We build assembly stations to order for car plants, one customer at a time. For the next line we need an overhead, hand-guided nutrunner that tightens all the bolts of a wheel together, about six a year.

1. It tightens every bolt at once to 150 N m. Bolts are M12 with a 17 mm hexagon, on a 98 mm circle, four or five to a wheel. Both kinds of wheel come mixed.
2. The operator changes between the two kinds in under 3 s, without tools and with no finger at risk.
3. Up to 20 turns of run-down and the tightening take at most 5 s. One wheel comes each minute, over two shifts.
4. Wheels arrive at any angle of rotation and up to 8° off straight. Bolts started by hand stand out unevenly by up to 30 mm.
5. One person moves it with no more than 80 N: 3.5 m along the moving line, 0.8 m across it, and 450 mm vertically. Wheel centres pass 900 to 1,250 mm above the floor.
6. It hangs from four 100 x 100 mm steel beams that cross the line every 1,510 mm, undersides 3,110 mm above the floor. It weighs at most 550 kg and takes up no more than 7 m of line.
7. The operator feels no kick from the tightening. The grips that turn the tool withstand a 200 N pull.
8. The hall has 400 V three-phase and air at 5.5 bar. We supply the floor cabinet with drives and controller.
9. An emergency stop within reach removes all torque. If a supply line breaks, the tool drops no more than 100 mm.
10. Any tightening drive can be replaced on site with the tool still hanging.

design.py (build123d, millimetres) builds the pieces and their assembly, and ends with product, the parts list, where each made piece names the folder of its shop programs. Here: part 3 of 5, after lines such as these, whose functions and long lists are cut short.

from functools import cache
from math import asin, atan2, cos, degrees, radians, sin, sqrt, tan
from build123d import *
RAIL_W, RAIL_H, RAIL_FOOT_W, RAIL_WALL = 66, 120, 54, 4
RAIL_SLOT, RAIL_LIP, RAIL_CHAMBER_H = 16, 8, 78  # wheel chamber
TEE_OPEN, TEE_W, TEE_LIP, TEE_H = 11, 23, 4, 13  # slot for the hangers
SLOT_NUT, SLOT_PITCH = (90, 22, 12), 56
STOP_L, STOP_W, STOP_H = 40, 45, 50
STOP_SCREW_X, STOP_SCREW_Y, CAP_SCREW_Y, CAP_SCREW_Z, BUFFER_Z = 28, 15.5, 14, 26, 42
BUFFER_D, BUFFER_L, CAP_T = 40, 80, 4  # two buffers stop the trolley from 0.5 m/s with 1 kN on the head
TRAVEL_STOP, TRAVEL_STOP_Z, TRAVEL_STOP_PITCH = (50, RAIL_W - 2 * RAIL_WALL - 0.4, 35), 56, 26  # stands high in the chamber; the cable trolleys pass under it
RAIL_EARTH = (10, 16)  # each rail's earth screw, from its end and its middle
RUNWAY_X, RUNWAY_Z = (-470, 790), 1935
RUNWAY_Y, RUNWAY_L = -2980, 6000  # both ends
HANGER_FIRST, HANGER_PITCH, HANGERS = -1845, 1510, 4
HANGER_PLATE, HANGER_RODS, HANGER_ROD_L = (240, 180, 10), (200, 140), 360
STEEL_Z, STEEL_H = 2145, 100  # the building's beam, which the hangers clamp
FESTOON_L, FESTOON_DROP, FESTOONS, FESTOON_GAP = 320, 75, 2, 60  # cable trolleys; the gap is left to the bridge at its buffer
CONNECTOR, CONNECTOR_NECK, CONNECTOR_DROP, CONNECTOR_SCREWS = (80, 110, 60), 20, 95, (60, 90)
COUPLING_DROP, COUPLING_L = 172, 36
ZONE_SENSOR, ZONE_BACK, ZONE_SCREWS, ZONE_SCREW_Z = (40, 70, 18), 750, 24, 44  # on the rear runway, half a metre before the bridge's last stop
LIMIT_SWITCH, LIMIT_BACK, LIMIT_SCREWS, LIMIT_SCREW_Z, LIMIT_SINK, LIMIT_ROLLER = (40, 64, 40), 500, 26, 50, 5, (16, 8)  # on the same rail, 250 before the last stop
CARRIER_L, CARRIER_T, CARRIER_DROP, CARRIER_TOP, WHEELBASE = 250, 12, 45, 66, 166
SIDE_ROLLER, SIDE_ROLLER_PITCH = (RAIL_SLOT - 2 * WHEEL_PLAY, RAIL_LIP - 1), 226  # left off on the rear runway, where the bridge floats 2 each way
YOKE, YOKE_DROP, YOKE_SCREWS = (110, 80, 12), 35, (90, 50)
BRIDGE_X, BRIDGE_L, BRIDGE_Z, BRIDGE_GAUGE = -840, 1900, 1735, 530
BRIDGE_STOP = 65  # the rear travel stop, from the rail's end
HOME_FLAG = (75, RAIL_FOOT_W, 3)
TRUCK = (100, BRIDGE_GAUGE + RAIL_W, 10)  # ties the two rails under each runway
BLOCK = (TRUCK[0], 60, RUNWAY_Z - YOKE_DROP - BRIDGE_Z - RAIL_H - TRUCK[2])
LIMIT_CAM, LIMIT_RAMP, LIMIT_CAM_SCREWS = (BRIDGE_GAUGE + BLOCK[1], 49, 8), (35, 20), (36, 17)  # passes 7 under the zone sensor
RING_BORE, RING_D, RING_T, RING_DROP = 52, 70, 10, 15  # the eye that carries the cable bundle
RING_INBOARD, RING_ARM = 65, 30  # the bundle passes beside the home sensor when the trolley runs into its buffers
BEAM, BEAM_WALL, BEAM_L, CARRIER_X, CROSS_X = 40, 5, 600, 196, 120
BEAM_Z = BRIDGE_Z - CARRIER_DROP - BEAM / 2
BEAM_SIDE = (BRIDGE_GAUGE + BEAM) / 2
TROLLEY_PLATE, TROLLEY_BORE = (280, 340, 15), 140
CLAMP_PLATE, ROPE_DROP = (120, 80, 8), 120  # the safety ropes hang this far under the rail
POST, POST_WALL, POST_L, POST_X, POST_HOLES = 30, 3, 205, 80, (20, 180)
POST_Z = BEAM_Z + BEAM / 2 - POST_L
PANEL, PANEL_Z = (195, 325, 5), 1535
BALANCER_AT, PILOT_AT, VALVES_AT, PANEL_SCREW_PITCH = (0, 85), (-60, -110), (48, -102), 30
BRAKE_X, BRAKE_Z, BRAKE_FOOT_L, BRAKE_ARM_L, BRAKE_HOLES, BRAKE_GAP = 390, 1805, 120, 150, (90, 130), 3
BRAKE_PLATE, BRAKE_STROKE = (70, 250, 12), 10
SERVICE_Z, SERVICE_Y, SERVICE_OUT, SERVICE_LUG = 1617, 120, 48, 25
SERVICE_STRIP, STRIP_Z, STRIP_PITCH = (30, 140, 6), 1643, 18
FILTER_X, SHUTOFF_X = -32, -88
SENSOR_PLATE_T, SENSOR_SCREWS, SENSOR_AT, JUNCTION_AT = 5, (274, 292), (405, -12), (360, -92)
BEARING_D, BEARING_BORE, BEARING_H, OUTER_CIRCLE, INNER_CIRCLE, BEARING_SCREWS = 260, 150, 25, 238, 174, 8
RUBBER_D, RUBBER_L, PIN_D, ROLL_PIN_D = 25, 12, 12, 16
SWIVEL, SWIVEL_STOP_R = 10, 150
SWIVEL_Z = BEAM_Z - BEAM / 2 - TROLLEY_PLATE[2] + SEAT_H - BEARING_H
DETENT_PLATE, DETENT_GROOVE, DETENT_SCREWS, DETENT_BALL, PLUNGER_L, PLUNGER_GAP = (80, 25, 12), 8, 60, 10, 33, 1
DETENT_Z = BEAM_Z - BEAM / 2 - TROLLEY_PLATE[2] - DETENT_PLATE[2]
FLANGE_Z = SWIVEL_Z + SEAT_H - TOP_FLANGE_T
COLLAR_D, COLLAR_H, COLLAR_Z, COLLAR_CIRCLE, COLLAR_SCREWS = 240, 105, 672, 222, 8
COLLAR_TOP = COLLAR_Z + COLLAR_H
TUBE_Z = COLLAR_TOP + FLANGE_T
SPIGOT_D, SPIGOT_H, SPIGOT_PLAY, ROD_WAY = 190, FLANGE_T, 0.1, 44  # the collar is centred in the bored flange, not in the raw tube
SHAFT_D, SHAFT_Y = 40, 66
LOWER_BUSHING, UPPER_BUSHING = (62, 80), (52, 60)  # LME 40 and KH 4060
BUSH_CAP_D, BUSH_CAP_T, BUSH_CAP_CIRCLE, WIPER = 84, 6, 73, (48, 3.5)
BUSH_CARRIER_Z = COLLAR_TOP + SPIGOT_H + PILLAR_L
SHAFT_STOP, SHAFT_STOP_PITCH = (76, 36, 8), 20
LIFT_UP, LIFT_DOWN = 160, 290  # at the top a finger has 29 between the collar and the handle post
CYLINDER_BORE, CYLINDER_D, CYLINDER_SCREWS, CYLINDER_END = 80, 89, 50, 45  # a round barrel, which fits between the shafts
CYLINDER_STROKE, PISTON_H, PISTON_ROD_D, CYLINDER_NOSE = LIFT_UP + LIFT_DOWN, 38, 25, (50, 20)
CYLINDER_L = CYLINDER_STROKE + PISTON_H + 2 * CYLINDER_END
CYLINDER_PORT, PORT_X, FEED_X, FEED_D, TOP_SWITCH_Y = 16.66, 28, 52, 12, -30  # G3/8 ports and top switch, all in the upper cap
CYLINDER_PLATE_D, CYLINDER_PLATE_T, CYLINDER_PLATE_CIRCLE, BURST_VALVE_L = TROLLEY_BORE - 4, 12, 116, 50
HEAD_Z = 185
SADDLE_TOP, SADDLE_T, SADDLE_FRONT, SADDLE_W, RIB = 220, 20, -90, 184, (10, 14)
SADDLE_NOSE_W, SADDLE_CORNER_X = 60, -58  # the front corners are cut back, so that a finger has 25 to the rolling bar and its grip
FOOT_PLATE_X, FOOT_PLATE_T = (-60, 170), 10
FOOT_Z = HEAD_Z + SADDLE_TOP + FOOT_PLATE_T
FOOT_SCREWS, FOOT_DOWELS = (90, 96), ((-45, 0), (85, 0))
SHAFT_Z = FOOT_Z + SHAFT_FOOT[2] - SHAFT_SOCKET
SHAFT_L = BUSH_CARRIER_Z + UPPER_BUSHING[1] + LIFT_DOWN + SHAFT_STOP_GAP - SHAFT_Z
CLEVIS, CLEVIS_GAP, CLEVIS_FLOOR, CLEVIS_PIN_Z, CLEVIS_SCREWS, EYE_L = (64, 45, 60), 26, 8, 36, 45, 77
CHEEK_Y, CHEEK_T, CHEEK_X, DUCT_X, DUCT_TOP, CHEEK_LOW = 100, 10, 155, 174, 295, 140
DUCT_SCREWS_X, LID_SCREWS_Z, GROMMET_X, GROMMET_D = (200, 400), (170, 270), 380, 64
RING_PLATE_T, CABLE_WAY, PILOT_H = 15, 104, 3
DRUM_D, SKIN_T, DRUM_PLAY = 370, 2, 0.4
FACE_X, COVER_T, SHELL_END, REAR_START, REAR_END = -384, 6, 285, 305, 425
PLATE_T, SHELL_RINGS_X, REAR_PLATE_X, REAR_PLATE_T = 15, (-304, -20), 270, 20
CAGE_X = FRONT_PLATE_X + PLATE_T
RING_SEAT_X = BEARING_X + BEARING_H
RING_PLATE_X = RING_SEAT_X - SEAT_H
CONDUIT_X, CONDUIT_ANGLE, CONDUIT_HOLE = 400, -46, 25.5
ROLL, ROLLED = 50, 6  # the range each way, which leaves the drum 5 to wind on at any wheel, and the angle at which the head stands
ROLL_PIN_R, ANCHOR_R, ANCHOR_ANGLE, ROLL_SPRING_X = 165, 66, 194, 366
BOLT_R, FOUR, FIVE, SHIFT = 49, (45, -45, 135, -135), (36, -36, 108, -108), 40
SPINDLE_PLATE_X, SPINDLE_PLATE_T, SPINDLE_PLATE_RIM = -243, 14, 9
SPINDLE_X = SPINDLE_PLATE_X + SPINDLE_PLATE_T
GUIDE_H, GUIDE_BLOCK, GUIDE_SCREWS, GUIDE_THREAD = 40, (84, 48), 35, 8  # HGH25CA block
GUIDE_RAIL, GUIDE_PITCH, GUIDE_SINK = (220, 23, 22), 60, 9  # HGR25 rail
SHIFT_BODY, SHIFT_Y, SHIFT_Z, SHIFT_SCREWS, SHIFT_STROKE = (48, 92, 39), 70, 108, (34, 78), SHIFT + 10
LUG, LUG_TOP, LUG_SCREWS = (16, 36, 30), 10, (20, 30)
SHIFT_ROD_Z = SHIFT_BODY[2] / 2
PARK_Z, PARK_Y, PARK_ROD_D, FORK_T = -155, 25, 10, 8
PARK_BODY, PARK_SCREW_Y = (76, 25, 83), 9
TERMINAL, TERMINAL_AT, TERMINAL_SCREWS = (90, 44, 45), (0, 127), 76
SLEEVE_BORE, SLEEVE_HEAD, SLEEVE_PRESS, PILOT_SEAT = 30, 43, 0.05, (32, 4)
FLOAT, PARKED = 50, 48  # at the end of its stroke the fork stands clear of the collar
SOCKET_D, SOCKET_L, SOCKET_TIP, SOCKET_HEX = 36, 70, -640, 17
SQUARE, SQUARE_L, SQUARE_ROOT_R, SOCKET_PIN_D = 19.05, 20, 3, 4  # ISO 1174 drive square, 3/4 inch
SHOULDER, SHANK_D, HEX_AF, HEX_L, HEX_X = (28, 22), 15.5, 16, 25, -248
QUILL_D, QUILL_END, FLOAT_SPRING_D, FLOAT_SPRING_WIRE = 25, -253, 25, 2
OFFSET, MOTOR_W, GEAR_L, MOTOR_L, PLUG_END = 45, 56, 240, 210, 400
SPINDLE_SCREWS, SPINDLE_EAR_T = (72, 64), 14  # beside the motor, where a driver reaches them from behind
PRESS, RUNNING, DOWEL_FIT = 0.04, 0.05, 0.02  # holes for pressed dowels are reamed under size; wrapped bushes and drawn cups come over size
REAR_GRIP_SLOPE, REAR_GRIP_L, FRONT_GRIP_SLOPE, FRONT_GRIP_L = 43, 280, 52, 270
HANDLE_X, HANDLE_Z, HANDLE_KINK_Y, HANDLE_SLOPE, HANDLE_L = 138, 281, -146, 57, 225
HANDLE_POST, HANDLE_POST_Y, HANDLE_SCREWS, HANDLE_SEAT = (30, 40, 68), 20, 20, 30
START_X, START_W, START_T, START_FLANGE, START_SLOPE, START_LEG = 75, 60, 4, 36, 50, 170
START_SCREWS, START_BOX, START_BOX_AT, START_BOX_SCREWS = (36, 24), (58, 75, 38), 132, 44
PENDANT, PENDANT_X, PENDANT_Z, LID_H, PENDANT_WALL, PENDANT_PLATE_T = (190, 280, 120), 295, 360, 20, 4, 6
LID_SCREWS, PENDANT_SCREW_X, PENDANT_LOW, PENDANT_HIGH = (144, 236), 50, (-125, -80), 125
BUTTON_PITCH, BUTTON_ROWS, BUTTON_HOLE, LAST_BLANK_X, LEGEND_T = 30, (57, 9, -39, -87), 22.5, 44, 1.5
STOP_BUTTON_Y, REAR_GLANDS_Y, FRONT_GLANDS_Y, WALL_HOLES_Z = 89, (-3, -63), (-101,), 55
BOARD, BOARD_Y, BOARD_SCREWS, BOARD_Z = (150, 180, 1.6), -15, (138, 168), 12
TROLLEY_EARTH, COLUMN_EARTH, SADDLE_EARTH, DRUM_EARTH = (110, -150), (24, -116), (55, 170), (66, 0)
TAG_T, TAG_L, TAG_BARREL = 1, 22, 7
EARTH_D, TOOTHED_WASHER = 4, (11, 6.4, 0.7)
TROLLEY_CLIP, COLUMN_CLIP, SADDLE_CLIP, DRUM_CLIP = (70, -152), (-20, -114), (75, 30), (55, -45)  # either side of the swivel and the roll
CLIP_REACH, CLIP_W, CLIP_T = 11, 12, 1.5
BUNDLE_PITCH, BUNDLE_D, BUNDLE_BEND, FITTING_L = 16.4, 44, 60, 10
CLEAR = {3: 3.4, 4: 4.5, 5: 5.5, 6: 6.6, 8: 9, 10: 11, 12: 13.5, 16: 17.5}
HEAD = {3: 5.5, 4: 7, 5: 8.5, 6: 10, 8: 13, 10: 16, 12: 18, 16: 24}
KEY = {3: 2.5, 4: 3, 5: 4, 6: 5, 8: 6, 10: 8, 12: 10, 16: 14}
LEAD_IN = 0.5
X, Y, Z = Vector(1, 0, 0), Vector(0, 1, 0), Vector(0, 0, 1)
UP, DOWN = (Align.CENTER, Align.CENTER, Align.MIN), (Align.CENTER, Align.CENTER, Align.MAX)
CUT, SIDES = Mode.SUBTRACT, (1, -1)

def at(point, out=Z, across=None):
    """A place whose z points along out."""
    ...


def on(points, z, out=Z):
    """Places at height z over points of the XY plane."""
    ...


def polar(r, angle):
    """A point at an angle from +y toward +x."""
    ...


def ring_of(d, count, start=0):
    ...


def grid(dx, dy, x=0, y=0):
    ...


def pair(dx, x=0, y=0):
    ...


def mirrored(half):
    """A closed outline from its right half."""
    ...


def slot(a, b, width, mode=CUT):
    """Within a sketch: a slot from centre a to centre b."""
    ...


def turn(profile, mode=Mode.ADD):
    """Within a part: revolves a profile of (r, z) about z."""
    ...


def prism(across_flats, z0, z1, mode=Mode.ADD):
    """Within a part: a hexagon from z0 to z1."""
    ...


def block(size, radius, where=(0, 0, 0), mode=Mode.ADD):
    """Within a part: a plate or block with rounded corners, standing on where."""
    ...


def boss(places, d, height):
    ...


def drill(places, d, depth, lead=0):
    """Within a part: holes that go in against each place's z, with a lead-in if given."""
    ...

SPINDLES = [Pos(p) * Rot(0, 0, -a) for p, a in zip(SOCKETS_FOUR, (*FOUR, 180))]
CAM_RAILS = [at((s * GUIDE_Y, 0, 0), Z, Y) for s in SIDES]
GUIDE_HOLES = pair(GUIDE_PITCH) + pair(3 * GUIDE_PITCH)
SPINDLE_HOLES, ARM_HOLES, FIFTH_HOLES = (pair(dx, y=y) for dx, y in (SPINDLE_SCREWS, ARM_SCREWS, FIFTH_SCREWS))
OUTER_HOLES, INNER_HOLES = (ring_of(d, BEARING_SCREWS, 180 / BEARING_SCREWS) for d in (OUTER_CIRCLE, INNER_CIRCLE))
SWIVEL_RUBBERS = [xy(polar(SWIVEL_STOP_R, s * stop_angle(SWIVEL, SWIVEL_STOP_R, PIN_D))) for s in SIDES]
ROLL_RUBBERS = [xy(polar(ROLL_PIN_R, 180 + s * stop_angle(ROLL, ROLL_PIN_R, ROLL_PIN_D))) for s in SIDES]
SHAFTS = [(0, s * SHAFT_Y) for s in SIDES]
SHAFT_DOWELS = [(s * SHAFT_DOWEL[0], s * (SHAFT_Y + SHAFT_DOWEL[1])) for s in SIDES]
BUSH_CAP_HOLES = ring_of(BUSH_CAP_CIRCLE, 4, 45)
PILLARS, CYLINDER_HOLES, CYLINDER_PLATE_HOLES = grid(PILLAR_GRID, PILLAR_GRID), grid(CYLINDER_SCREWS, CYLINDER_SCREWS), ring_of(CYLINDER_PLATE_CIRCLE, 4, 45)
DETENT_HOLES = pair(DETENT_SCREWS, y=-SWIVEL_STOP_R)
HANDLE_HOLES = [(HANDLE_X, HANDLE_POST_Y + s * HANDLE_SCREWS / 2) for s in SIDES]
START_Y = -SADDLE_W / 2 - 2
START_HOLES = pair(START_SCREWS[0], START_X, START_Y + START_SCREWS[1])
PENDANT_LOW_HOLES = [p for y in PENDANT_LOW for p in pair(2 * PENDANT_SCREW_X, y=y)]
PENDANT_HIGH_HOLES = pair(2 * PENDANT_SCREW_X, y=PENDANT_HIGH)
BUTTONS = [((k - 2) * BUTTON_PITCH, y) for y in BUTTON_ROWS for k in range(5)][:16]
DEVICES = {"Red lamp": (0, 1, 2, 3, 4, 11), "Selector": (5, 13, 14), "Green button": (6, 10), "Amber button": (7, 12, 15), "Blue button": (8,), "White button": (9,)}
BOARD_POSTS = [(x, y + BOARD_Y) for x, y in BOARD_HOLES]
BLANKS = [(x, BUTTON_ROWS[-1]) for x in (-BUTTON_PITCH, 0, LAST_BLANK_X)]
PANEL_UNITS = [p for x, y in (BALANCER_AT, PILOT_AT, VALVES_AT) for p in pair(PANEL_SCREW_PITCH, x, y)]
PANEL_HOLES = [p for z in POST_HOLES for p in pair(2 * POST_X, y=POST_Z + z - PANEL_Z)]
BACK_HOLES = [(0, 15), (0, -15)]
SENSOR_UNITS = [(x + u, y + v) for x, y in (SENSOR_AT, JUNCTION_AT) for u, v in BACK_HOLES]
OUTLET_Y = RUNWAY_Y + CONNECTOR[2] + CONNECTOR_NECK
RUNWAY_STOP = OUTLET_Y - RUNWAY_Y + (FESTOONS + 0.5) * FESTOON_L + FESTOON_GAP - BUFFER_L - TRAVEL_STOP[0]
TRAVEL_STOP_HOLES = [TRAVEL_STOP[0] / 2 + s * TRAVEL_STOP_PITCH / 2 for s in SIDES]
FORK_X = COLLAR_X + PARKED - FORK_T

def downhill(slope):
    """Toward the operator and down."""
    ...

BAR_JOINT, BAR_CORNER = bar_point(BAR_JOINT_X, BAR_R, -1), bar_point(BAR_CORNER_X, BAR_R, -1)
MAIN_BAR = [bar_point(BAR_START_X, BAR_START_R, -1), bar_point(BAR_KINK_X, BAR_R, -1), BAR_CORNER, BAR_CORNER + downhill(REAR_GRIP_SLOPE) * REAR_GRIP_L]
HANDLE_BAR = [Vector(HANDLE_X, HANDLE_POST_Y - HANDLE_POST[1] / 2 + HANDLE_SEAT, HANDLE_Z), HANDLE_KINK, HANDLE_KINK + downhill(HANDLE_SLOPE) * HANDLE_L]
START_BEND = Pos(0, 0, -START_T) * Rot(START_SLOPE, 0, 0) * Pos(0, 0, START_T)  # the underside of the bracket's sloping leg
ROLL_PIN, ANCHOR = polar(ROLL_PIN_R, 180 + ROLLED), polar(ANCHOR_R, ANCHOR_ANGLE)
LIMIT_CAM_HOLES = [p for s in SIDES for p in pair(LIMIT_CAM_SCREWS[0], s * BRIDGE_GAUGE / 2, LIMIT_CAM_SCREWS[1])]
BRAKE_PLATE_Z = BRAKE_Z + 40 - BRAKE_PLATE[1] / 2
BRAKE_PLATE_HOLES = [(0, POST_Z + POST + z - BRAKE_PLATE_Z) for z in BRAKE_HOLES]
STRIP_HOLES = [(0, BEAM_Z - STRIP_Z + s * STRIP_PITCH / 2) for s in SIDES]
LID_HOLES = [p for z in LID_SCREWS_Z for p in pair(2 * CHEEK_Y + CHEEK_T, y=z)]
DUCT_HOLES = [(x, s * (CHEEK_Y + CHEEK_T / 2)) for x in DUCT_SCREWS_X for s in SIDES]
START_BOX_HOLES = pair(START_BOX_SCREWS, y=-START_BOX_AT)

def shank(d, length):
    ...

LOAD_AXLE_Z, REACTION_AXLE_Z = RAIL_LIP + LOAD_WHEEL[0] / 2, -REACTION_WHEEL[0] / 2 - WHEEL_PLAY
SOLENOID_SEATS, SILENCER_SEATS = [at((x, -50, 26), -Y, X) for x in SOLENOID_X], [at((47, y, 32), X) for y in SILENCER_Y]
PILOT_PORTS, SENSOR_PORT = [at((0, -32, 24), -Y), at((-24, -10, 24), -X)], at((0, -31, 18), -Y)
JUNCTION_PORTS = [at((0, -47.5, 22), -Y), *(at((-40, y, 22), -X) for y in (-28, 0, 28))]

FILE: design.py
@cache
def make_service_unit():
    """Shut-off valve, filter-regulator with bowl, and pressure switch, between two wall lugs."""
    with BuildPart() as part:
        for x, width, height in ((SHUTOFF_X, 46, 56), (FILTER_X, 62, 70), (48, 94, 50)):
            block((width, height, 60), 6, (x, 0, SERVICE_OUT - 30))
        boss([at((-SERVICE_Y - 15, 0, SERVICE_OUT), X)], 26, 2 * SERVICE_Y)
        boss([at((FILTER_X, 35, SERVICE_OUT), Y)], 54, 25)
        bowl = at((FILTER_X, -35, SERVICE_OUT), -Y, X)
        boss([bowl], 54, 97)
        with Locations(bowl * Pos(0, 0, 97)):
            Cone(27, 18, 15, align=UP)
        boss([bowl * Pos(0, 0, 112)], 16, 20)
        with Locations(*[bowl * Rot(0, 0, angle) * Pos(27, 0, z) for angle in (0, 90, 180) for z in (35, 80)]):
            Box(4, 8, 22, mode=CUT)  # sight windows in the bowl's guard
        boss([at((30, -25, SERVICE_OUT), -Y)], 34, 36)
        with Locations(*[(s * SERVICE_Y, -10, 0) for s in SIDES]):
            Box(30, 54, 4, align=UP)
        with Locations(*[(s * (SERVICE_Y - 18), 0, 0) for s in SIDES]):
            Box(14, 30, SERVICE_OUT, align=UP)
        drill(on(pair(2 * SERVICE_Y, y=-SERVICE_LUG), 4), CLEAR[6], 4)
    return part.part


@cache
def make_gauge():
    with BuildPart() as part:
        turn([(0, 0), (8, 0), (8, 8), (21, 8), (21, 32), (18, 32), (18, 29), (0, 29)])
    return part.part


BRAKE_REACH = BEAM_SIDE + POST + BRAKE_PLATE[2] - (BRIDGE_GAUGE + RAIL_W) / 2 - BRAKE_GAP


@cache
def make_brake_cylinder():
    nose, floor = -BRAKE_PLATE[2], 18 - BRAKE_STROKE
    with BuildPart() as part:
        turn([(5.05, nose), (11, nose), (11, 0), (19, 0), (19, 44), (16, 47), (0, 47), (0, 26), (16, 26), (16, floor), (5.05, floor)])
    return part.part


@cache
def make_brake_pad():
    """Piston, rod and friction pad."""
    with BuildPart() as part:
        turn([(0, -BRAKE_REACH), (10, -BRAKE_REACH), (10, 8 - BRAKE_REACH), (5, 8 - BRAKE_REACH), (5, 18), (15.95, 18), (15.95, 26), (0, 26)])
    return part.part


def housing(size, ports, rise=0):
    """A box with sockets for its plugs, and two M5 threads in its back."""
    with BuildPart() as part:
        block(size, 6, (0, rise, 0))
        boss(ports, 12, FITTING_L)
        drill(on(BACK_HOLES, 0, -Z), 5, 10)
    return part.part


@cache
def make_home_sensor():
    return housing((36, 96, 36), [SENSOR_PORT], 17)


@cache
def make_junction_box():
    return housing((80, 95, 45), JUNCTION_PORTS)


PISTON_Z = LIFT_DOWN - CYLINDER_END - CYLINDER_STROKE
EYE_Z = FOOT_Z + CLEVIS_PIN_Z
ROD_TIP = EYE_Z + EYE_L - 28 - SWIVEL_Z
ROD_PORT, CAP_PORT, TOP_SWITCH = on([(PORT_X, 0), (-PORT_X, 0), (0, TOP_SWITCH_Y)], 0)


@cache
def make_lift_cylinder():
    """Hangs from z = 0, rod downward; a feed tube beside the barrel leads from the port in the upper cap to the rod side."""
    across, passage = (-CYLINDER_END / 2, CYLINDER_END / 2 - CYLINDER_L), 8
    with BuildPart() as part:
        boss(on([(0, 0)], 0, -Z), CYLINDER_D, CYLINDER_L)
        boss(on([(0, 0)], -CYLINDER_L, -Z), *CYLINDER_NOSE)
        boss(on([(FEED_X, 0)], across[0], -Z), FEED_D, across[0] - across[1])
        with Locations(*[(FEED_X + FEED_D / 2, 0, z) for z in across]):
            Box(2 * FEED_D, FEED_D + 2, 2 * FEED_D, align=(Align.MAX, Align.CENTER, Align.CENTER))
        boss([TOP_SWITCH], 10, 2 * FITTING_L)
        drill(on([(0, 0)], -CYLINDER_END), CYLINDER_BORE, CYLINDER_STROKE + PISTON_H)
        drill(on([(0, 0)], -CYLINDER_L / 2), PISTON_ROD_D + RUNNING, CYLINDER_L)
        drill(on(CYLINDER_HOLES, 0), 10, 22)
        drill([ROD_PORT, CAP_PORT], CYLINDER_PORT, 16)
        drill([CAP_PORT], passage + 1, CYLINDER_END)
        drill([ROD_PORT, at((PORT_X, 0, -CYLINDER_L + CYLINDER_END))], passage + 1, CYLINDER_END / 2 + passage)
        drill([at((FEED_X, 0, z), X) for z in across], passage - 1, FEED_X - PORT_X)
        drill(on([(FEED_X, 0)], across[0] + passage), passage, across[0] - across[1] + 2 * passage)
    return part.part


@cache
def make_piston_rod():
    piston, rod, low = (CYLINDER_BORE - RUNNING) / 2, PISTON_ROD_D / 2, PISTON_Z - PISTON_H
    with BuildPart() as part:
        turn([(0, ROD_TIP), (10, ROD_TIP), (10, ROD_TIP + 40), (rod, ROD_TIP + 40), (rod, low), (piston, low), (piston, PISTON_Z), (0, PISTON_Z)])
    return part.part


@cache
def make_burst_valve():
    """Screwed into the rod-side port; it snaps shut when the head sinks faster than 0.4 m/s, and stops it within 70."""
    with BuildPart() as part:
        boss(on([(0, 0)], 0, -Z), CYLINDER_PORT, 10)
        prism(22, 0, BURST_VALVE_L)
        drill(on([(0, 0)], BURST_VALVE_L), CYLINDER_PORT, 14)
        drill(on([(0, 0)], BURST_VALVE_L), 8, BURST_VALVE_L + 10)
    return part.part


@cache
def make_lock_valve():
    """Screwed into the burst valve; without its pilot a spring shuts it both ways. The hose comes from +y."""
    with BuildPart() as part:
        boss(on([(0, 0)], 0, -Z), CYLINDER_PORT, 10)
        prism(24, 0, 6)
        boss(on([(0, 0)], 6), 26, 30)
        boss([at((0, 0, 16), Y)], 16, 32)
        drill(on([(0, 0)], -10, -Z), 8, 24)
    return part.part


BALL_Z = PLUNGER_GAP + DETENT_GROOVE / 2 - DETENT_BALL / sqrt(2)
BALL_OUT = BALL_Z + DETENT_BALL / 2


@cache
def make_detent_plunger():
    """The threaded body; its mouth is at z = 0."""
    with BuildPart() as part:
        turn([*shank(16, PLUNGER_L), (8, -1), (7, 0), (0, 0)])
        drill(on([(0, 0)], 0), DETENT_BALL + RUNNING, DETENT_BALL)
        prism(KEY[10], -PLUNGER_L, 8 - PLUNGER_L, CUT)
    return part.part


@cache
def make_detent_ball():
    with BuildPart() as part:
        Sphere(DETENT_BALL / 2)
    return part.part


@cache
def make_breather():
    with BuildPart() as part:
        boss(on([(0, 0)], 0, -Z), CYLINDER_PORT, 10)
        prism(22, 0, 22)
        boss(on([(0, 0)], 22), 17, 12)
    return part.part


@cache
def make_rod_eye():
    """ISO 8139 rod eye: its ball takes up the cylinder's misalignment."""
    with BuildPart() as part:
        boss([at((-9, 0, 0), X)], 50, 18)
        boss([at((-12.5, 0, 0), X)], 30, 25)
        Box(18, 26, 30, align=UP)
        boss(on([(0, 0)], 28), 28, EYE_L - 28)
        prism(30, EYE_L - 12, EYE_L)
        drill([at((13, 0, 0), X)], 20 + RUNNING, 26)
        drill(on([(0, 0)], EYE_L), 20, 33)
    return part.part


RACE_R = (BEARING_D + BEARING_BORE) / 4


@cache
def make_outer_ring():
    top, mid = BEARING_H - 1, BEARING_H / 2
    with BuildPart() as part:
        turn([(RACE_R + 1, 0), (BEARING_D / 2, 0), (BEARING_D / 2, top), (RACE_R + 1, top), (RACE_R + 1, mid + 5), (RACE_R + 6, mid), (RACE_R + 1, mid - 5)])
        drill(on(OUTER_HOLES, top), 8, top)
    return part.part


@cache
def make_inner_ring():
    i, mid = BEARING_BORE / 2, BEARING_H / 2
    with BuildPart() as part:
        turn([(i, 1), (RACE_R - 1, 1), (RACE_R - 1, mid - 6.95), (RACE_R + 5.95, mid), (RACE_R - 1, mid + 6.95), (RACE_R - 1, BEARING_H), (i + LEAD_IN, BEARING_H), (i, BEARING_H - LEAD_IN)])
        drill(on(INNER_HOLES, BEARING_H), 8, BEARING_H - 1)
    return part.part


# ---------------------------------------------------------------- bought units of the head
def guide_section(play):
    w, h = GUIDE_RAIL[1] / 2 + play, GUIDE_RAIL[2] + play
    return mirrored([(w, 0), (w, h - 9), (w - 2.5, h - 6), (w, h - 3), (w, h)])


@cache
def make_guide_rail():
    h = GUIDE_RAIL[2]
    with BuildPart() as part:
        with BuildSketch(Plane.YZ):
            Polygon(*guide_section(0), align=None)
        extrude(amount=GUIDE_RAIL[0] / 2, both=True)
        drill(on(GUIDE_HOLES, h), 7, h)
        drill(on(GUIDE_HOLES, h), 11, GUIDE_SINK)
    return part.part


@cache
def make_guide_block():
    with BuildPart() as part:
        with BuildSketch(Plane.YZ):
            with Locations((0, GUIDE_H)):
                Rectangle(GUIDE_BLOCK[1], GUIDE_H - 5.5, align=(Align.CENTER, Align.MAX))
            Polygon(*guide_section(0.03), align=None, mode=CUT)
        extrude(amount=GUIDE_BLOCK[0] / 2, both=True)
        drill(on(grid(GUIDE_SCREWS, GUIDE_SCREWS), GUIDE_H), 6, GUIDE_THREAD)
    return part.part


SHIFT_TIP = LUG_TOP - SHIFT_Z
SHIFT_PISTON, SHIFT_SINK, SHIFT_PORT = (32, 16), 6.5, 9.73  # G1/8
SHIFT_PORTS = on([(0, 32), (0, -3), (0, 18)], SHIFT_BODY[2])  # cap side, rod side and the reed switches' plug
HOLDING_PORTS = on(pair(11), 28)  # inlet and pilot


@cache
def make_shift_cylinder():
    """Lies on the front plate, rod toward -y; it has 5 of stroke to spare at each stop post."""
    (bore, piston), h = SHIFT_PISTON, SHIFT_BODY[2]
    with BuildPart() as part:
        block(SHIFT_BODY, 3)
        drill([at((0, (SHIFT_STROKE + piston) / 2, SHIFT_ROD_Z), Y)], bore, SHIFT_STROKE + piston)
        drill([at((0, 0, SHIFT_ROD_Z), Y)], 12 + RUNNING, SHIFT_BODY[1])
        drill(on(grid(*SHIFT_SCREWS), h), CLEAR[6], h)
        drill(on(grid(*SHIFT_SCREWS), h), HEAD[6] + 1, SHIFT_SINK)
        boss(SHIFT_PORTS[::2], 11, FITTING_L)
        boss(SHIFT_PORTS[1:2], 16, FITTING_L)
        drill([SHIFT_PORTS[1] * Pos(0, 0, FITTING_L)], SHIFT_PORT, 9)
    return part.part


@cache
def make_holding_valve():
    """Screwed into a shift cylinder's rod side, where it traps the air that carries the carriage when its pilot is lost."""
    with BuildPart() as part:
        boss(on([(0, 0)], 0, -Z), SHIFT_PORT, 7)
        prism(14, 0, 6)
        boss(on([(0, 0)], 6), 22, 22)
        boss(HOLDING_PORTS, 9, FITTING_L)
    return part.part


@cache
def make_shift_rod():
    """Along z, from the shoulder that seats on the lug."""
    bore, piston = SHIFT_PISTON
    low = -SHIFT_TIP - (SHIFT + piston) / 2
    with BuildPart() as part:
        turn([*shank(8, 11), (4, 0), (6, 0), (6, low), (bore / 2 - 0.03, low), (bore / 2 - 0.03, low + piston), (0, low + piston)])
    return part.part


PARK_PISTON = (20, 14)
PARK_END = PARK_BODY[2] - 6
PARK_PORTS = [at((s * PARK_BODY[0] / 2, 0, PARK_BODY[2] - 8), X * s) for s in SIDES]
PARK_PLUG = at((PARK_BODY[0] / 2, 0, PARK_BODY[2] - 24), X)


@cache
def make_park_cylinder():
    bore, piston = PARK_PISTON
    with BuildPart() as part:
        block(PARK_BODY, 2)
        boss([*PARK_PORTS, PARK_PLUG], 9, FITTING_L)
        drill(on(pair(2 * PARK_Y), PARK_END), bore, FLOAT + piston)
        drill(on(pair(2 * PARK_Y), PARK_END), PARK_ROD_D + RUNNING, PARK_END)
        drill(on(pair(2 * PARK_SCREW_Y), 0, -Z), 5, 12)
    return part.part


PARK_TIP = FORK_X + FORK_T - CAGE_X


@cache
def make_park_rod():
    r, piston, low = PARK_ROD_D / 2, PARK_PISTON[0] / 2 - 0.03, PARK_END - PARK_PISTON[1]
    with BuildPart() as part:
        turn([(0, PARK_TIP), (r, PARK_TIP), (r, low), (piston, low), (piston, PARK_END), (0, PARK_END)])
        drill(on([(0, 0)], PARK_TIP, -Z), 6, 15)
    return part.part


TERMINAL_PORTS = on(grid(30, 20), TERMINAL[2] - FITTING_L) + [at((x, TERMINAL[1] / 2, 25), Y) for x in (0, -18)]  # four outlets, air inlet and bus
TERMINAL_THROUGH, TERMINAL_INPUTS = on([(0, 14), (0, 0)], TERMINAL[2] - FITTING_L)  # an outlet at full pressure, and the reed switches' plug


@cache
def make_valve_terminal():
    w, h, depth = TERMINAL
    with BuildPart() as part:
        Box(w, h, 6, align=UP)
        Box(w - 30, h, depth - FITTING_L, align=UP)
        boss([*TERMINAL_PORTS, TERMINAL_THROUGH, TERMINAL_INPUTS], 11, FITTING_L)
        drill(on(pair(TERMINAL_SCREWS), 6), CLEAR[5], 6)
    return part.part


HEAD_L, GEAR_Z = 70, (12, 42)


@cache
def make_spindle():
    """Offset gear head, torque transducer, planetary gearbox, motor, resolver and plug; the output is on z, the motor's axis at y = OFFSET."""
    r, pilot = PILOT_SEAT[0] / 2, PILOT_SEAT[1]
    with BuildPart() as part:
        with BuildSketch():
            Circle(26)
            with Locations((0, OFFSET)):
                RectangleRounded(MOTOR_W, MOTOR_W, 6)
            Rectangle(52, OFFSET, align=(Align.CENTER, Align.MIN))
        extrude(amount=HEAD_L)
        with BuildSketch():
            slot(*SPINDLE_HOLES, 2 * SPINDLE_PLATE_RIM, Mode.ADD)
        extrude(amount=SPINDLE_EAR_T)
        turn([(0, -pilot), (r - LEAD_IN, -pilot), (r - 0.02, LEAD_IN - pilot), (r - 0.02, 0), (0, 0)])
        boss(on([(0, OFFSET)], HEAD_L), MOTOR_W - 6, 55)
        boss(on([(0, OFFSET)], HEAD_L + 55), MOTOR_W, GEAR_L - HEAD_L - 55)
        block((MOTOR_W, MOTOR_W, 14), 6, (0, OFFSET, GEAR_L - 14))
        block((MOTOR_W, MOTOR_W, MOTOR_L - 30), 8, (0, OFFSET, GEAR_L))
        boss(on([(0, OFFSET)], GEAR_L + MOTOR_L - 30), MOTOR_W - 6, 30)
        block((36, 30, 100), 5, (0, 5, GEAR_L + 20))
        boss(on([(0, 0)], GEAR_L + 120), 24, PLUG_END - GEAR_L - 120)
        drill(on([(0, 0)], GEAR_Z[1] + 0.05), 44, GEAR_Z[1] - GEAR_Z[0] + 0.1)
        drill(on([(0, 0)], HEAD_L - 4), QUILL_D + RUNNING, HEAD_L + pilot)
        drill(on(SPINDLE_HOLES, SPINDLE_EAR_T), CLEAR[8], SPINDLE_EAR_T)
    return part.part


@cache
def make_spindle_output():
    """The output gear and its hollow quill, whose hexagon drives the slider and ends its float."""
    r, front = QUILL_D / 2, QUILL_END - SPINDLE_X
    with BuildPart() as part:
        turn([(0, front), (r, front), (r, GEAR_Z[0]), (21.5, GEAR_Z[0]), (21.5, GEAR_Z[1]), (r, GEAR_Z[1]), (r, HEAD_L - 5), (0, HEAD_L - 5)])
        prism(HEX_AF, front, HEX_X + HEX_L + FLOAT - SPINDLE_X, CUT)
    return part.part

@cache
def make_socket():
    """From its mouth at z = 0: hexagon for the wheel bolt, and a pinned ISO 1174 drive square behind."""
    r, waist, nose, pin = SOCKET_D / 2, 14, 12.5, SOCKET_L - SQUARE_L / 2
    grooves = [p for z in (28, 36) for p in ((waist, z), (waist - 1, z), (waist - 1, z + 2), (waist, z + 2))]
    with BuildPart() as part:
        turn([(0, 0), (nose - 1, 0), (nose, 1), (nose, 20), (waist, 23), *grooves, (waist, 41), (r, 45), (r, pin - 1.6), (r - 2.5, pin - 1.6), (r - 2.5, pin + 1.6),
              (r, pin + 1.6), (r, SOCKET_L - 1), (r - 1, SOCKET_L), (0, SOCKET_L)])
        prism(SOCKET_HEX + 0.2, 0, 22, CUT)
        with Locations((0, 0, SOCKET_L)):
            Box(SQUARE + 0.1, SQUARE + 0.1, SQUARE_L + 2, align=DOWN, mode=CUT)
        drill([at((r, 0, pin), X)], SOCKET_PIN_D + 0.1, SOCKET_D)
    return part.part


# ---------------------------------------------------------------- bought controls
BOX_H = PENDANT[2] - LID_H
STOP_BUTTON = at((PENDANT[0] / 2, STOP_BUTTON_Y, WALL_HOLES_Z), X)
REAR_GLANDS = [at((PENDANT[0] / 2, y, WALL_HOLES_Z), X) for y in REAR_GLANDS_Y]
FRONT_GLANDS = [at((-PENDANT[0] / 2, y, WALL_HOLES_Z), -X) for y in FRONT_GLANDS_Y]


@cache
def make_pendant_box():
    (w, h, _), t = PENDANT, PENDANT_WALL
    with BuildPart() as part:
        block((w, h, BOX_H), 8)
        block((w - 2 * t, h - 2 * t, BOX_H), 4, (0, 0, t), CUT)
        boss(on(grid(*LID_SCREWS), t), 14, BOX_H - t)
        boss(on(BOARD_POSTS, t), 7, BOARD_Z - t)
        drill(on(grid(*LID_SCREWS), BOX_H), 4, 14)
        drill(on(BOARD_POSTS, BOARD_Z), 3, 8)
        drill(on(PENDANT_LOW_HOLES + PENDANT_HIGH_HOLES, t), CLEAR[6], t)
        drill([STOP_BUTTON], BUTTON_HOLE, t)
        drill(REAR_GLANDS, 25.5, t)
        drill(FRONT_GLANDS, 16.5, t)
    return part.part


@cache
def make_pendant_lid():
    (w, h, _), t = PENDANT, PENDANT_WALL
    with BuildPart() as part:
        block((w, h, LID_H), 8)
        chamfer(part.edges().group_by(Axis.Z)[0], 1)
        fillet(part.edges().group_by(Axis.Z)[-1], 3)
        block((w - 2 * t, h - 2 * t, LID_H - t), 4, mode=CUT)
        boss(on(grid(*LID_SCREWS), 0), 18, LID_H - t)
        drill(on(grid(*LID_SCREWS), LID_H), CLEAR[4], LID_H)
        drill(on(grid(*LID_SCREWS), LID_H), 13, 5)
        drill(on(BUTTONS + BLANKS, LID_H), BUTTON_HOLE, t)
    return part.part


@cache
def make_control(kind):
    """A 22 mm panel device; the panel's face is z = 0."""
    front = {"lamp": [(14, 5), (12, 5), (11, 10), (7, 13), (0, 14)], "button": [(14, 10), (11.5, 10), (11.5, 8), (0, 9)],
             "selector": [(14, 9), (0, 9)], "blank": [(14, 2), (12, 4), (0, 4)],
             "stop": [(14, 8), (9, 8), (9, 18), (20, 18), (20, 26), (14, 31), (0, 32)]}[kind]
    back = [(0, -14), (11, -14)] if kind == "blank" else [(0, -48), (10, -48), (10, -14), (11, -14)]
    with BuildPart() as part:
        turn([*back, (11, 0), (14, 0), *front])
        if kind == "selector":
            block((6, 24, 12), 2, (0, 0, 9))
    return part.part


@cache
def make_legend_holder():
    with BuildPart() as part:
        block((BUTTON_PITCH - 0.5, 47, LEGEND_T), 1, (0, 8, 0))
        drill(on([(0, 0)], LEGEND_T), BUTTON_HOLE, LEGEND_T)
    return part.part


@cache
def make_legend():
    with BuildPart() as part:
        Box(BUTTON_PITCH - 3, 14, 0.8, align=UP)
    return part.part


@cache
def make_start_box():
    with BuildPart() as part:
        block(START_BOX, 5)
        boss([at((0, START_BOX[1] / 2, 18), Y)], 16, 14)
        drill(on(pair(START_BOX_SCREWS), 0, -Z), 4, 10)
    return part.part


@cache
def make_start_guard():
    with BuildPart() as part:
        block((START_BOX[0] - 2, 58, 22), 5)
        drill(on([(0, 0)], 22), 34, 8)
    return part.part


@cache
def make_start_button():
    with BuildPart() as part:
        turn([(0, 0), (14, 0), (14, 8), (11, 11), (0, 12)])
    return part.part


# ---------------------------------------------------------------- places
AXIS = Pos(0, 0, HEAD_Z)
CAGE = AXIS * Rot(-ROLLED, 0, 0)


def station(x, frame=CAGE):
    """The plane across the drum at x."""
    return frame * Location(Plane.YZ.offset(x))


def put_on(frames, places):
    """Every place within every frame."""
    frames = [frames] if isinstance(frames, Location) else frames
    return [frame * place for frame in frames for place in places]


RUNWAYS = [at((x, RUNWAY_Y, RUNWAY_Z), Z, Y) for x in RUNWAY_X]
BRIDGE_YS = (-BRIDGE_GAUGE / 2, BRIDGE_GAUGE / 2)
BRIDGES = [Pos(BRIDGE_X, y, BRIDGE_Z) for y in BRIDGE_YS]
HANGER_SPOTS = [Pos(x, HANGER_FIRST + k * HANGER_PITCH) for x in RUNWAY_X for k in range(HANGERS)]
RUNWAY_TOP, BRIDGE_TOP, HANGER_T, NUT_H = RUNWAY_Z + RAIL_H, BRIDGE_Z + RAIL_H, HANGER_PLATE[2], 14.8
HANGER_LEVELS = (STEEL_Z + STEEL_H, STEEL_Z - HANGER_T, RUNWAY_TOP)
NUT_LEVELS = (HANGER_LEVELS[0] + HANGER_T, HANGER_LEVELS[1] - NUT_H, RUNWAY_TOP + HANGER_T, RUNWAY_TOP - NUT_H)
CROSSINGS = [Pos(x, y) for y in BRIDGE_YS for x in RUNWAY_X]
BRIDGE_CARRIERS = put_on(CROSSINGS, [at((0, 0, RUNWAY_Z), Z, Y)])
TROLLEY_CARRIERS = [Pos(s * CARRIER_X, y, BRIDGE_Z) for y in BRIDGE_YS for s in SIDES]
CARRIERS = BRIDGE_CARRIERS + TROLLEY_CARRIERS
GUIDED = (0, 2, 4, 5, 6, 7)  # the carriers that have side rollers
# Stop blocks: runways at -y and at +y; then the bridge's rear ends, rear stops and front ends
STOPS = [*RUNWAYS, *put_on(RUNWAYS, [at((RUNWAY_L, 0, 0), Z, -X)]),
         *put_on(BRIDGES, [at((BRIDGE_L, 0, 0), Z, -X)]), *put_on(BRIDGES, [at((BRIDGE_L - BRIDGE_STOP, 0, 0), Z, -X)]), *BRIDGES]
BUFFERED, CAPPED, SUPPLIED, EYED, FLAGGED = (2, 3, 6, 7, 8, 9), (0, 2, 3, 5, 8, 9), 1, 4, 6  # which carry a buffer, a cap, the connector, the eye and the home flag
TRAVEL_STOPS = put_on(RUNWAYS, [Pos(RUNWAY_STOP, 0, TRAVEL_STOP_Z)])
ZONE = RUNWAYS[1] * at((RUNWAY_L - ZONE_BACK, -RAIL_W / 2, ZONE_SCREW_Z), -Y, X)
LIMIT = RUNWAYS[1] * at((RUNWAY_L - LIMIT_BACK, -RAIL_W / 2, LIMIT_SCREW_Z), -Y, X)
LIMIT_CAM_AT = at((RUNWAY_X[1] + BLOCK[0] / 2, 0, BRIDGE_TOP + TRUCK[2]), X, Y)
OUTWARD = at((0, 0, 0), -X, -Y)
BUFFER_REACH = STOP_L + BUFFER_L
BRIDGE_HALF = (BRIDGE_GAUGE + CARRIER_L) / 2
BRIDGE_RANGE = (RUNWAY_Y + RUNWAY_STOP + TRAVEL_STOP[0] + BUFFER_L + BRIDGE_HALF, RUNWAY_Y + RUNWAY_L - BUFFER_REACH - BRIDGE_HALF)
TROLLEY_HALF = CARRIER_X + CARRIER_L / 2
TROLLEY_RANGE = (BRIDGE_X + BUFFER_REACH + TROLLEY_HALF, BRIDGE_X + BRIDGE_L - BRIDGE_STOP - BUFFER_REACH - TROLLEY_HALF)
FESTOON_SHARE = [(k + 1) / (FESTOONS + 1) for k in range(FESTOONS)]
FESTOON_Y = [OUTLET_Y + (k + 1) * FESTOON_L - share * BRIDGE_RANGE[0] for k, share in enumerate(FESTOON_SHARE)]

BEAM_LOW, POST_Y = BEAM_Z - BEAM / 2, BEAM_SIDE + POST / 2
TROLLEY_PLATE_Z = BEAM_LOW - TROLLEY_PLATE[2]
PANEL_AT = at((0, BEAM_SIDE + POST, PANEL_Z), Y, -X)
BALANCER, PILOT, VALVES = (PANEL_AT * Pos(*p, PANEL[2]) for p in (BALANCER_AT, PILOT_AT, VALVES_AT))
BRAKE_PLATE_AT = at((BRAKE_X, BEAM_SIDE + POST, BRAKE_PLATE_Z), Y, -X)
BRAKE = at((BRAKE_X, BEAM_SIDE + POST + BRAKE_PLATE[2], BRAKE_Z), Y)
STRIPS = [at((-CROSS_X - BEAM / 2, s * SERVICE_Y, STRIP_Z), -X, -Y) for s in SIDES]
SERVICE = at((-CROSS_X - BEAM / 2 - SERVICE_STRIP[2], 0, SERVICE_Z), -X, -Y)
SENSOR_PLATE_AT = at((0, -BEAM_SIDE, BEAM_Z), -Y, X)
CYLINDER = SWIVEL_RING = Pos(0, 0, SWIVEL_Z)
PLUNGER = Pos(0, -SWIVEL_STOP_R, DETENT_Z - PLUNGER_GAP)
ROLL_RING = at((RING_SEAT_X, 0, 0), -X, Y)
FOOT_LOW = FOOT_Z - FOOT_PLATE_T
PENDANT_PLATE_AT = at((PENDANT_X, -CHEEK_Y - CHEEK_T, HEAD_Z + PENDANT_Z), -Y, X)
BOX = PENDANT_PLATE_AT * Pos(0, 0, PENDANT_PLATE_T)
LID_FACE = BOX * Pos(0, 0, PENDANT[2])
CONDUIT = station(CONDUIT_X, AXIS) * at(polar(DRUM_D / 2, CONDUIT_ANGLE), polar(1, CONDUIT_ANGLE), Z)
START = Pos(START_X, START_Y, FOOT_Z)
START_UNIT = START * START_BEND * Pos(0, -START_BOX_AT, START_T)
FRONT_INSIDE = station(CAGE_X)
GUIDE_RAILS = put_on(FRONT_INSIDE, CAM_RAILS)
SHIFTS_AT = [FRONT_INSIDE * Pos(s * SHIFT_Y, SHIFT_Z) for s in SIDES]
RUBBERS = on(SWIVEL_RUBBERS, TROLLEY_PLATE_Z, -Z) + put_on(station(RING_PLATE_X, AXIS), on(ROLL_RUBBERS, RING_PLATE_T))
BUNDLE_EYE = STOPS[EYED] * OUTWARD
# Earth points: near bridge rail, trolley, column, saddle and drum; then the far bridge rail and the rear and front runways
RAIL_TAG = at((*RAIL_EARTH, 0), -Z, Y)
EARTH_POINTS = [STOPS[EYED] * RAIL_TAG, at((*TROLLEY_EARTH, TROLLEY_PLATE_Z), -Z, X), at((*COLUMN_EARTH, FLANGE_Z), -Z, -X),
                station(RING_PLATE_X + RING_PLATE_T, AXIS) * at((*SADDLE_EARTH, 0), Z, Y), station(REAR_PLATE_X) * at((*DRUM_EARTH, 0), -Z, -Y),
                *put_on([STOPS[k] for k in (EYED + 1, SUPPLIED, 0)], [RAIL_TAG])]
EARTH_TAGS = put_on(EARTH_POINTS, [Pos(0, 0, TOOTHED_WASHER[2])])
WIRE_CLIPS = [at((*TROLLEY_CLIP, TROLLEY_PLATE_Z), -Z, X), at((*COLUMN_CLIP, FLANGE_Z), -Z, X),
              station(RING_PLATE_X + RING_PLATE_T, AXIS) * at((*SADDLE_CLIP, 0), Z, Y), station(REAR_PLATE_X) * at((*DRUM_CLIP, 0), -Z, Y)]
ROLL_SPRING_ENDS = [(station(ROLL_SPRING_X, AXIS) * Pos(p + (q - p).normalized() * d / 2)).position for p, q, d in ((ANCHOR, ROLL_PIN, PIN_D), (ROLL_PIN, ANCHOR, ROLL_PIN_D))]
ARM_NAMES = ["Upper far arm", "Upper near arm", "Lower far arm", "Lower near arm", "Fifth arm"]


def noses(x, floats=False):
    """On each spindle's axis at x; what floats stands back on the parked fifth."""
    return [station(x + PARKED * (floats and k == 4)) * place for k, place in enumerate(SPINDLES)]


def controls(name):
    return put_on(LID_FACE, on([BUTTONS[k] for k in DEVICES[name]], LEGEND_T))


def grip(frame, end, slope):
    return frame * at(end, downhill(slope))


PLACES = {
    # runways
    "Hanger plate": [spot * Pos(0, 0, z) for z in HANGER_LEVELS for spot in HANGER_SPOTS],
    "Hanger rod": put_on(HANGER_SPOTS, on(grid(*HANGER_RODS), HANGER_LEVELS[0] + 70)),
    "Hanger nut": [place for z in NUT_LEVELS for place in put_on(HANGER_SPOTS, on(grid(*HANGER_RODS), z))],
    "Hanger screw": put_on(HANGER_SPOTS, on([(0, s * SLOT_PITCH / 2) for s in SIDES], RUNWAY_TOP + HANGER_T)),
    "Runway rail": RUNWAYS,
    "Slot nut": put_on(HANGER_SPOTS, [at((0, 0, RUNWAY_TOP - TEE_LIP), Z, Y)]) + put_on(CROSSINGS, [Pos(0, 0, BRIDGE_TOP - TEE_LIP)]),
    "Stop block": STOPS,
    "Stop screw": [stop * at((STOP_SCREW_X, s * STOP_SCREW_Y, -HOME_FLAG[2] * (k == FLAGGED)), -Z) for k, stop in enumerate(STOPS) for s in SIDES],
    "Home flag": [STOPS[FLAGGED] * Pos(0, 0, -HOME_FLAG[2])],
    "Travel stop": TRAVEL_STOPS,
    "Travel stop screw": put_on(TRAVEL_STOPS, [at((x, s * RAIL_W / 2, 0), Y * s) for s in SIDES for x in TRAVEL_STOP_HOLES]),
    "Buffer": put_on(TRAVEL_STOPS, [at((TRAVEL_STOP[0], 0, 0), X)]) + [STOPS[k] * at((STOP_L, 0, BUFFER_Z), X) for k in BUFFERED],
    "Zone sensor": [ZONE],
    "Zone screw": put_on(ZONE, on(pair(ZONE_SCREWS), ZONE_SENSOR[2])),
    "Limit switch": [LIMIT],
    "Limit screw": put_on(LIMIT, on(pair(LIMIT_SCREWS), LIMIT_SWITCH[2] - LIMIT_SINK)),
    "End cap": [STOPS[k] * OUTWARD for k in CAPPED],
    "End cap screw": put_on([STOPS[k] * OUTWARD for k in (SUPPLIED, *CAPPED)], on(pair(2 * CAP_SCREW_Y, y=CAP_SCREW_Z), CAP_T)),
    "Connector plate": [STOPS[SUPPLIED] * OUTWARD],
    "Connector": [STOPS[SUPPLIED] * at((0, 0, -CONNECTOR_DROP), X, Y)],
    "Connector screw": put_on(STOPS[SUPPLIED] * OUTWARD, on(grid(*CONNECTOR_SCREWS, y=-CONNECTOR_DROP), CAP_T)),
    "Air coupling": [STOPS[SUPPLIED] * at((0, 0, -COUPLING_DROP), X)],
    "Coupling nut": [STOPS[SUPPLIED] * at((-CAP_T, 0, -COUPLING_DROP), -X)],
    "Cable trolley": [at((RUNWAY_X[1], y, RUNWAY_Z), Z, Y) for y in FESTOON_Y],
    # bridge
    "Carrier": CARRIERS,
    "Load wheels": put_on(CARRIERS, [at((s * WHEELBASE / 2, 0, LOAD_AXLE_Z), Y) for s in SIDES]),
    "Reaction wheels": put_on(CARRIERS, [at((s * WHEELBASE / 2, 0, REACTION_AXLE_Z), Y) for s in SIDES]),
    "Side roller": put_on([CARRIERS[k] for k in GUIDED], on(pair(SIDE_ROLLER_PITCH), (RAIL_LIP - SIDE_ROLLER[1]) / 2)),
    "Yoke": put_on(CARRIERS, [Pos(0, 0, -YOKE_DROP)]),
    "End truck": [Pos(x, 0, BRIDGE_TOP) for x in RUNWAY_X],
    "Bridge block": put_on(CROSSINGS, [Pos(0, 0, BRIDGE_TOP + TRUCK[2])]),
    "Bridge screw": put_on(CROSSINGS, on(pair(SLOT_PITCH), RUNWAY_Z - YOKE_DROP + YOKE[2])),
    "Limit cam": [LIMIT_CAM_AT],
    "Limit cam screw": put_on(LIMIT_CAM_AT, on(LIMIT_CAM_HOLES, LIMIT_CAM[2])),
    "Bridge rail": BRIDGES,
    "Bundle eye": [BUNDLE_EYE],
    "Eye grommet": [BUNDLE_EYE * Pos(RING_INBOARD, -RING_DROP)],
    "Earth tag": EARTH_TAGS,
    "Toothed washer": EARTH_POINTS,
    "Earth screw": put_on(EARTH_TAGS, [Pos(0, 0, TAG_T)]),
    "Wire clip": WIRE_CLIPS,
    "Clip screw": put_on(WIRE_CLIPS, [Pos(0, 0, CLIP_T)]),
    "Eye screw": put_on(BUNDLE_EYE, on(pair(2 * CAP_SCREW_Y, y=CAP_SCREW_Z), RING_T)),
    # trolley
    "Near beam": [at((-BEAM_L / 2, BRIDGE_YS[0], BEAM_Z), X, Z)],
    "Far beam": [at((-BEAM_L / 2, BRIDGE_YS[1], BEAM_Z), X, Z)],
    "Cross beam": [at((s * CROSS_X, BEAM - BEAM_SIDE, BEAM_Z), Y, -Z) for s in SIDES],
    "Trolley plate": [Pos(0, 0, TROLLEY_PLATE_Z)],
    "Panel post": [Pos(s * POST_X, POST_Y, POST_Z) for s in SIDES],
    "Brake post": [Pos((BEAM_L - POST) / 2, POST_Y, POST_Z)],
    "Brake foot": [at((BEAM_L / 2, POST_Y, POST_Z + POST / 2), X, Z)],
    "Brake arm": [Pos(BRAKE_X, POST_Y, POST_Z + POST)],
    "Clamp plate": put_on(TROLLEY_CARRIERS, [Pos(0, 0, BEAM_LOW - CLAMP_PLATE[2] - BRIDGE_Z)]),
    "Clamp screw": put_on(TROLLEY_CARRIERS, on(grid(*YOKE_SCREWS), BEAM_LOW - CLAMP_PLATE[2] - BRIDGE_Z, -Z)),
    "Rope clip": put_on(TROLLEY_CARRIERS, [at((0, 0, -ROPE_DROP), Z, Y)]),
    "Valve panel": [PANEL_AT],
    "Panel screw": put_on(PANEL_AT, on(PANEL_HOLES, PANEL[2])),
    "Beam screw": put_on(SENSOR_PLATE_AT, on([(x, 0) for x in SENSOR_SCREWS], SENSOR_PLATE_T)) + put_on(STRIPS, on(STRIP_HOLES, SERVICE_STRIP[2])),
    "Service screw": put_on(SERVICE, on(pair(2 * SERVICE_Y, y=-SERVICE_LUG), 4)),
    "Unit screw": put_on(PANEL_AT, on(PANEL_UNITS, 0, -Z)) + put_on(SENSOR_PLATE_AT, on(SENSOR_UNITS[:2], SENSOR_PLATE_T) + on(SENSOR_UNITS[2:], 0, -Z)),
    "Balance regulator": [BALANCER],
    "Pilot regulator": [PILOT],
    "Pilot knob": [PILOT * at((0, 32, 24), Y)],
    "Valve block": [VALVES],
    "Solenoid": put_on(VALVES, SOLENOID_SEATS),
    "Silencer": put_on(VALVES, SILENCER_SEATS),
    "Service strip": STRIPS,
    "Service unit": [SERVICE],
    "Filter knob": [SERVICE * at((FILTER_X, 60, SERVICE_OUT), Y)],
    "Shut-off knob": [SERVICE * at((SHUTOFF_X, 28, SERVICE_OUT), Y)],
    "Gauge": [SERVICE * Pos(FILTER_X, 0, SERVICE_OUT + 30)],
    "Brake plate": [BRAKE_PLATE_AT],
    "Brake screw": put_on(BRAKE_PLATE_AT, on(BRAKE_PLATE_HOLES, BRAKE_PLATE[2])),
    "Brake cylinder": [BRAKE],
    "Brake pad": [BRAKE],
    "Sensor plate": [SENSOR_PLATE_AT],
    "Home sensor": [SENSOR_PLATE_AT * at((*SENSOR_AT, 0), -Z, -X)],
    "Junction box": [SENSOR_PLATE_AT * Pos(*JUNCTION_AT, SENSOR_PLATE_T)],
    # swivel and roll
    "Outer ring": [SWIVEL_RING, AXIS * ROLL_RING],
    "Inner ring": [SWIVEL_RING, CAGE * ROLL_RING],
    "Swivel screw": on(INNER_HOLES, BEAM_LOW) + on(OUTER_HOLES, FLANGE_Z, -Z),
    "Stop rubber": RUBBERS,
    "Rubber screw": put_on(RUBBERS, [Pos(0, 0, RUBBER_L)]),
    "Swivel pin": [Pos(0, SWIVEL_STOP_R, FLANGE_Z)],
    "Detent plate": [Pos(0, -SWIVEL_STOP_R, DETENT_Z)],
    "Detent screw": on(DETENT_HOLES, BEAM_LOW),
    "Detent plunger": [PLUNGER],
    "Detent ball": [PLUNGER * Pos(0, 0, BALL_Z)],
    "Detent nut": [at((0, -SWIVEL_STOP_R, FLANGE_Z), -Z)],
    "Outer ring screw": put_on(station(RING_PLATE_X, AXIS), on(OUTER_HOLES, RING_PLATE_T)),
    "Inner ring screw": put_on(station(REAR_PLATE_X), on(INNER_HOLES, 0, -Z)),
    "Roll pin": [station(REAR_PLATE_X) * Pos(polar(ROLL_PIN_R, 180))],
    "Anchor pin": [station(RING_SEAT_X, AXIS) * Pos(ANCHOR)],
    "Roll spring": [at(ROLL_SPRING_ENDS[0], ROLL_SPRING_ENDS[1] - ROLL_SPRING_ENDS[0])],
    # column
    "Column tube": [Pos(0, 0, TUBE_Z)],
    "Top flange": [Pos(0, 0, FLANGE_Z)],
    "Bottom flange": [Pos(0, 0, COLLAR_TOP)],
    "Lift cylinder": [CYLINDER],
    "Piston rod": [CYLINDER],
    "Burst valve": [CYLINDER * ROD_PORT],
    "Lock valve": [CYLINDER * ROD_PORT * Pos(0, 0, BURST_VALVE_L)],
    "Breather": [CYLINDER * CAP_PORT],
    "Cylinder plate": [CYLINDER],
    "Cylinder screw": on(CYLINDER_HOLES, SWIVEL_Z + CYLINDER_PLATE_T),
    "Cylinder plate screw": on(CYLINDER_PLATE_HOLES, SWIVEL_Z + CYLINDER_PLATE_T),
    "Collar": [Pos(0, 0, COLLAR_Z)],
    "Collar screw": on(ring_of(COLLAR_CIRCLE, COLLAR_SCREWS), TUBE_Z),
    "Lower bushing": on(SHAFTS, COLLAR_Z),
    "Wiper": on(SHAFTS, COLLAR_Z - WIPER[1]),
    "Bushing cap": [Pos(*p, COLLAR_Z - BUSH_CAP_T) for p in SHAFTS],
    "Bushing cap screw": put_on([Pos(*p) for p in SHAFTS], on(BUSH_CAP_HOLES, COLLAR_Z - BUSH_CAP_T, -Z)),
    "Pillar": on(PILLARS, COLLAR_TOP + SPIGOT_H),
    "Pillar screw": on(PILLARS, BUSH_CARRIER_Z + UPPER_BUSHING[1]),
    "Bushing carrier": [Pos(0, 0, BUSH_CARRIER_Z)],
    "Upper bushing": on(SHAFTS, BUSH_CARRIER_Z),
    # lift
    "Guide shaft": [Pos(*p, SHAFT_Z) for p in SHAFTS],
    "Shaft stop": [Pos(*p, SHAFT_Z + SHAFT_L) for p in SHAFTS],
    "Shaft stop screw": put_on([Pos(*p) for p in SHAFTS], on(pair(SHAFT_STOP_PITCH), SHAFT_Z + SHAFT_L + SHAFT_STOP[2])),
    "Shaft foot": [at((0, s * SHAFT_Y, FOOT_Z), Z, X * s) for s in SIDES],
    "Shaft foot dowel": on(SHAFT_DOWELS, FOOT_Z - 8),
    "Shaft screw": on(SHAFTS, FOOT_LOW, -Z),
    "Rod nut": [Pos(0, 0, EYE_Z + EYE_L)],
    "Rod eye": [Pos(0, 0, EYE_Z)],
    "Clevis": [Pos(0, 0, FOOT_Z)],
    "Clevis pin": [at((-30, 0, EYE_Z), X)],
    "Clevis screw": on(pair(CLEVIS_SCREWS), FOOT_LOW, -Z),
    "Foot plate": [Pos(0, 0, FOOT_LOW)],
    "Foot screw": on(grid(*FOOT_SCREWS), FOOT_Z),
    "Foot dowel": on(FOOT_DOWELS, FOOT_LOW - 15),
    "Saddle plate": [Pos(0, 0, FOOT_LOW - SADDLE_T)],
    "Saddle rib": [Pos(SADDLE_CORNER_X, s * (SADDLE_W / 2 - RIB[0] / 2 - 2), FOOT_LOW - SADDLE_T) for s in SIDES],
    "Near cheek": [at((0, -CHEEK_Y, HEAD_Z), -Y, X)],
    "Far cheek": [at((0, CHEEK_Y + CHEEK_T, HEAD_Z), -Y, X)],
    "Ring plate": [station(RING_PLATE_X, AXIS)],
    "Rear hoop": [station(REAR_START, AXIS)],
    "Rear lid": [station(REAR_END - SKIN_T, AXIS)],
    "Duct cover": [Pos(0, 0, HEAD_Z + DUCT_TOP)],
    "Lid screw": put_on(station(REAR_END, AXIS), on(LID_HOLES, 0)) + on(DUCT_HOLES, HEAD_Z + DUCT_TOP + SKIN_T),
    "Grommet": [Pos(GROMMET_X, 0, HEAD_Z + DUCT_TOP)],
    "Handle post": [Pos(HANDLE_X, HANDLE_POST_Y, FOOT_Z)],
    "Handle screw": on(HANDLE_HOLES, FOOT_LOW, -Z),
    "Handle tube": [AXIS],
    "Grip": [grip(AXIS, HANDLE_BAR[-1], HANDLE_SLOPE), grip(CAGE, MAIN_BAR[-1], REAR_GRIP_SLOPE),
             grip(CAGE, BAR_JOINT + downhill(FRONT_GRIP_SLOPE) * FRONT_GRIP_L, FRONT_GRIP_SLOPE)],
    "Start bracket": [START],
    "Start bracket screw": on(START_HOLES, FOOT_Z + START_T),
    "Start box": [START_UNIT],
    "Start guard": [START_UNIT * Pos(0, 0, START_BOX[2])],
    "Start button": [START_UNIT * Pos(0, 0, START_BOX[2] + 14)],
    "Start box screw": put_on(START * START_BEND, on(START_BOX_HOLES, 0, -Z)),
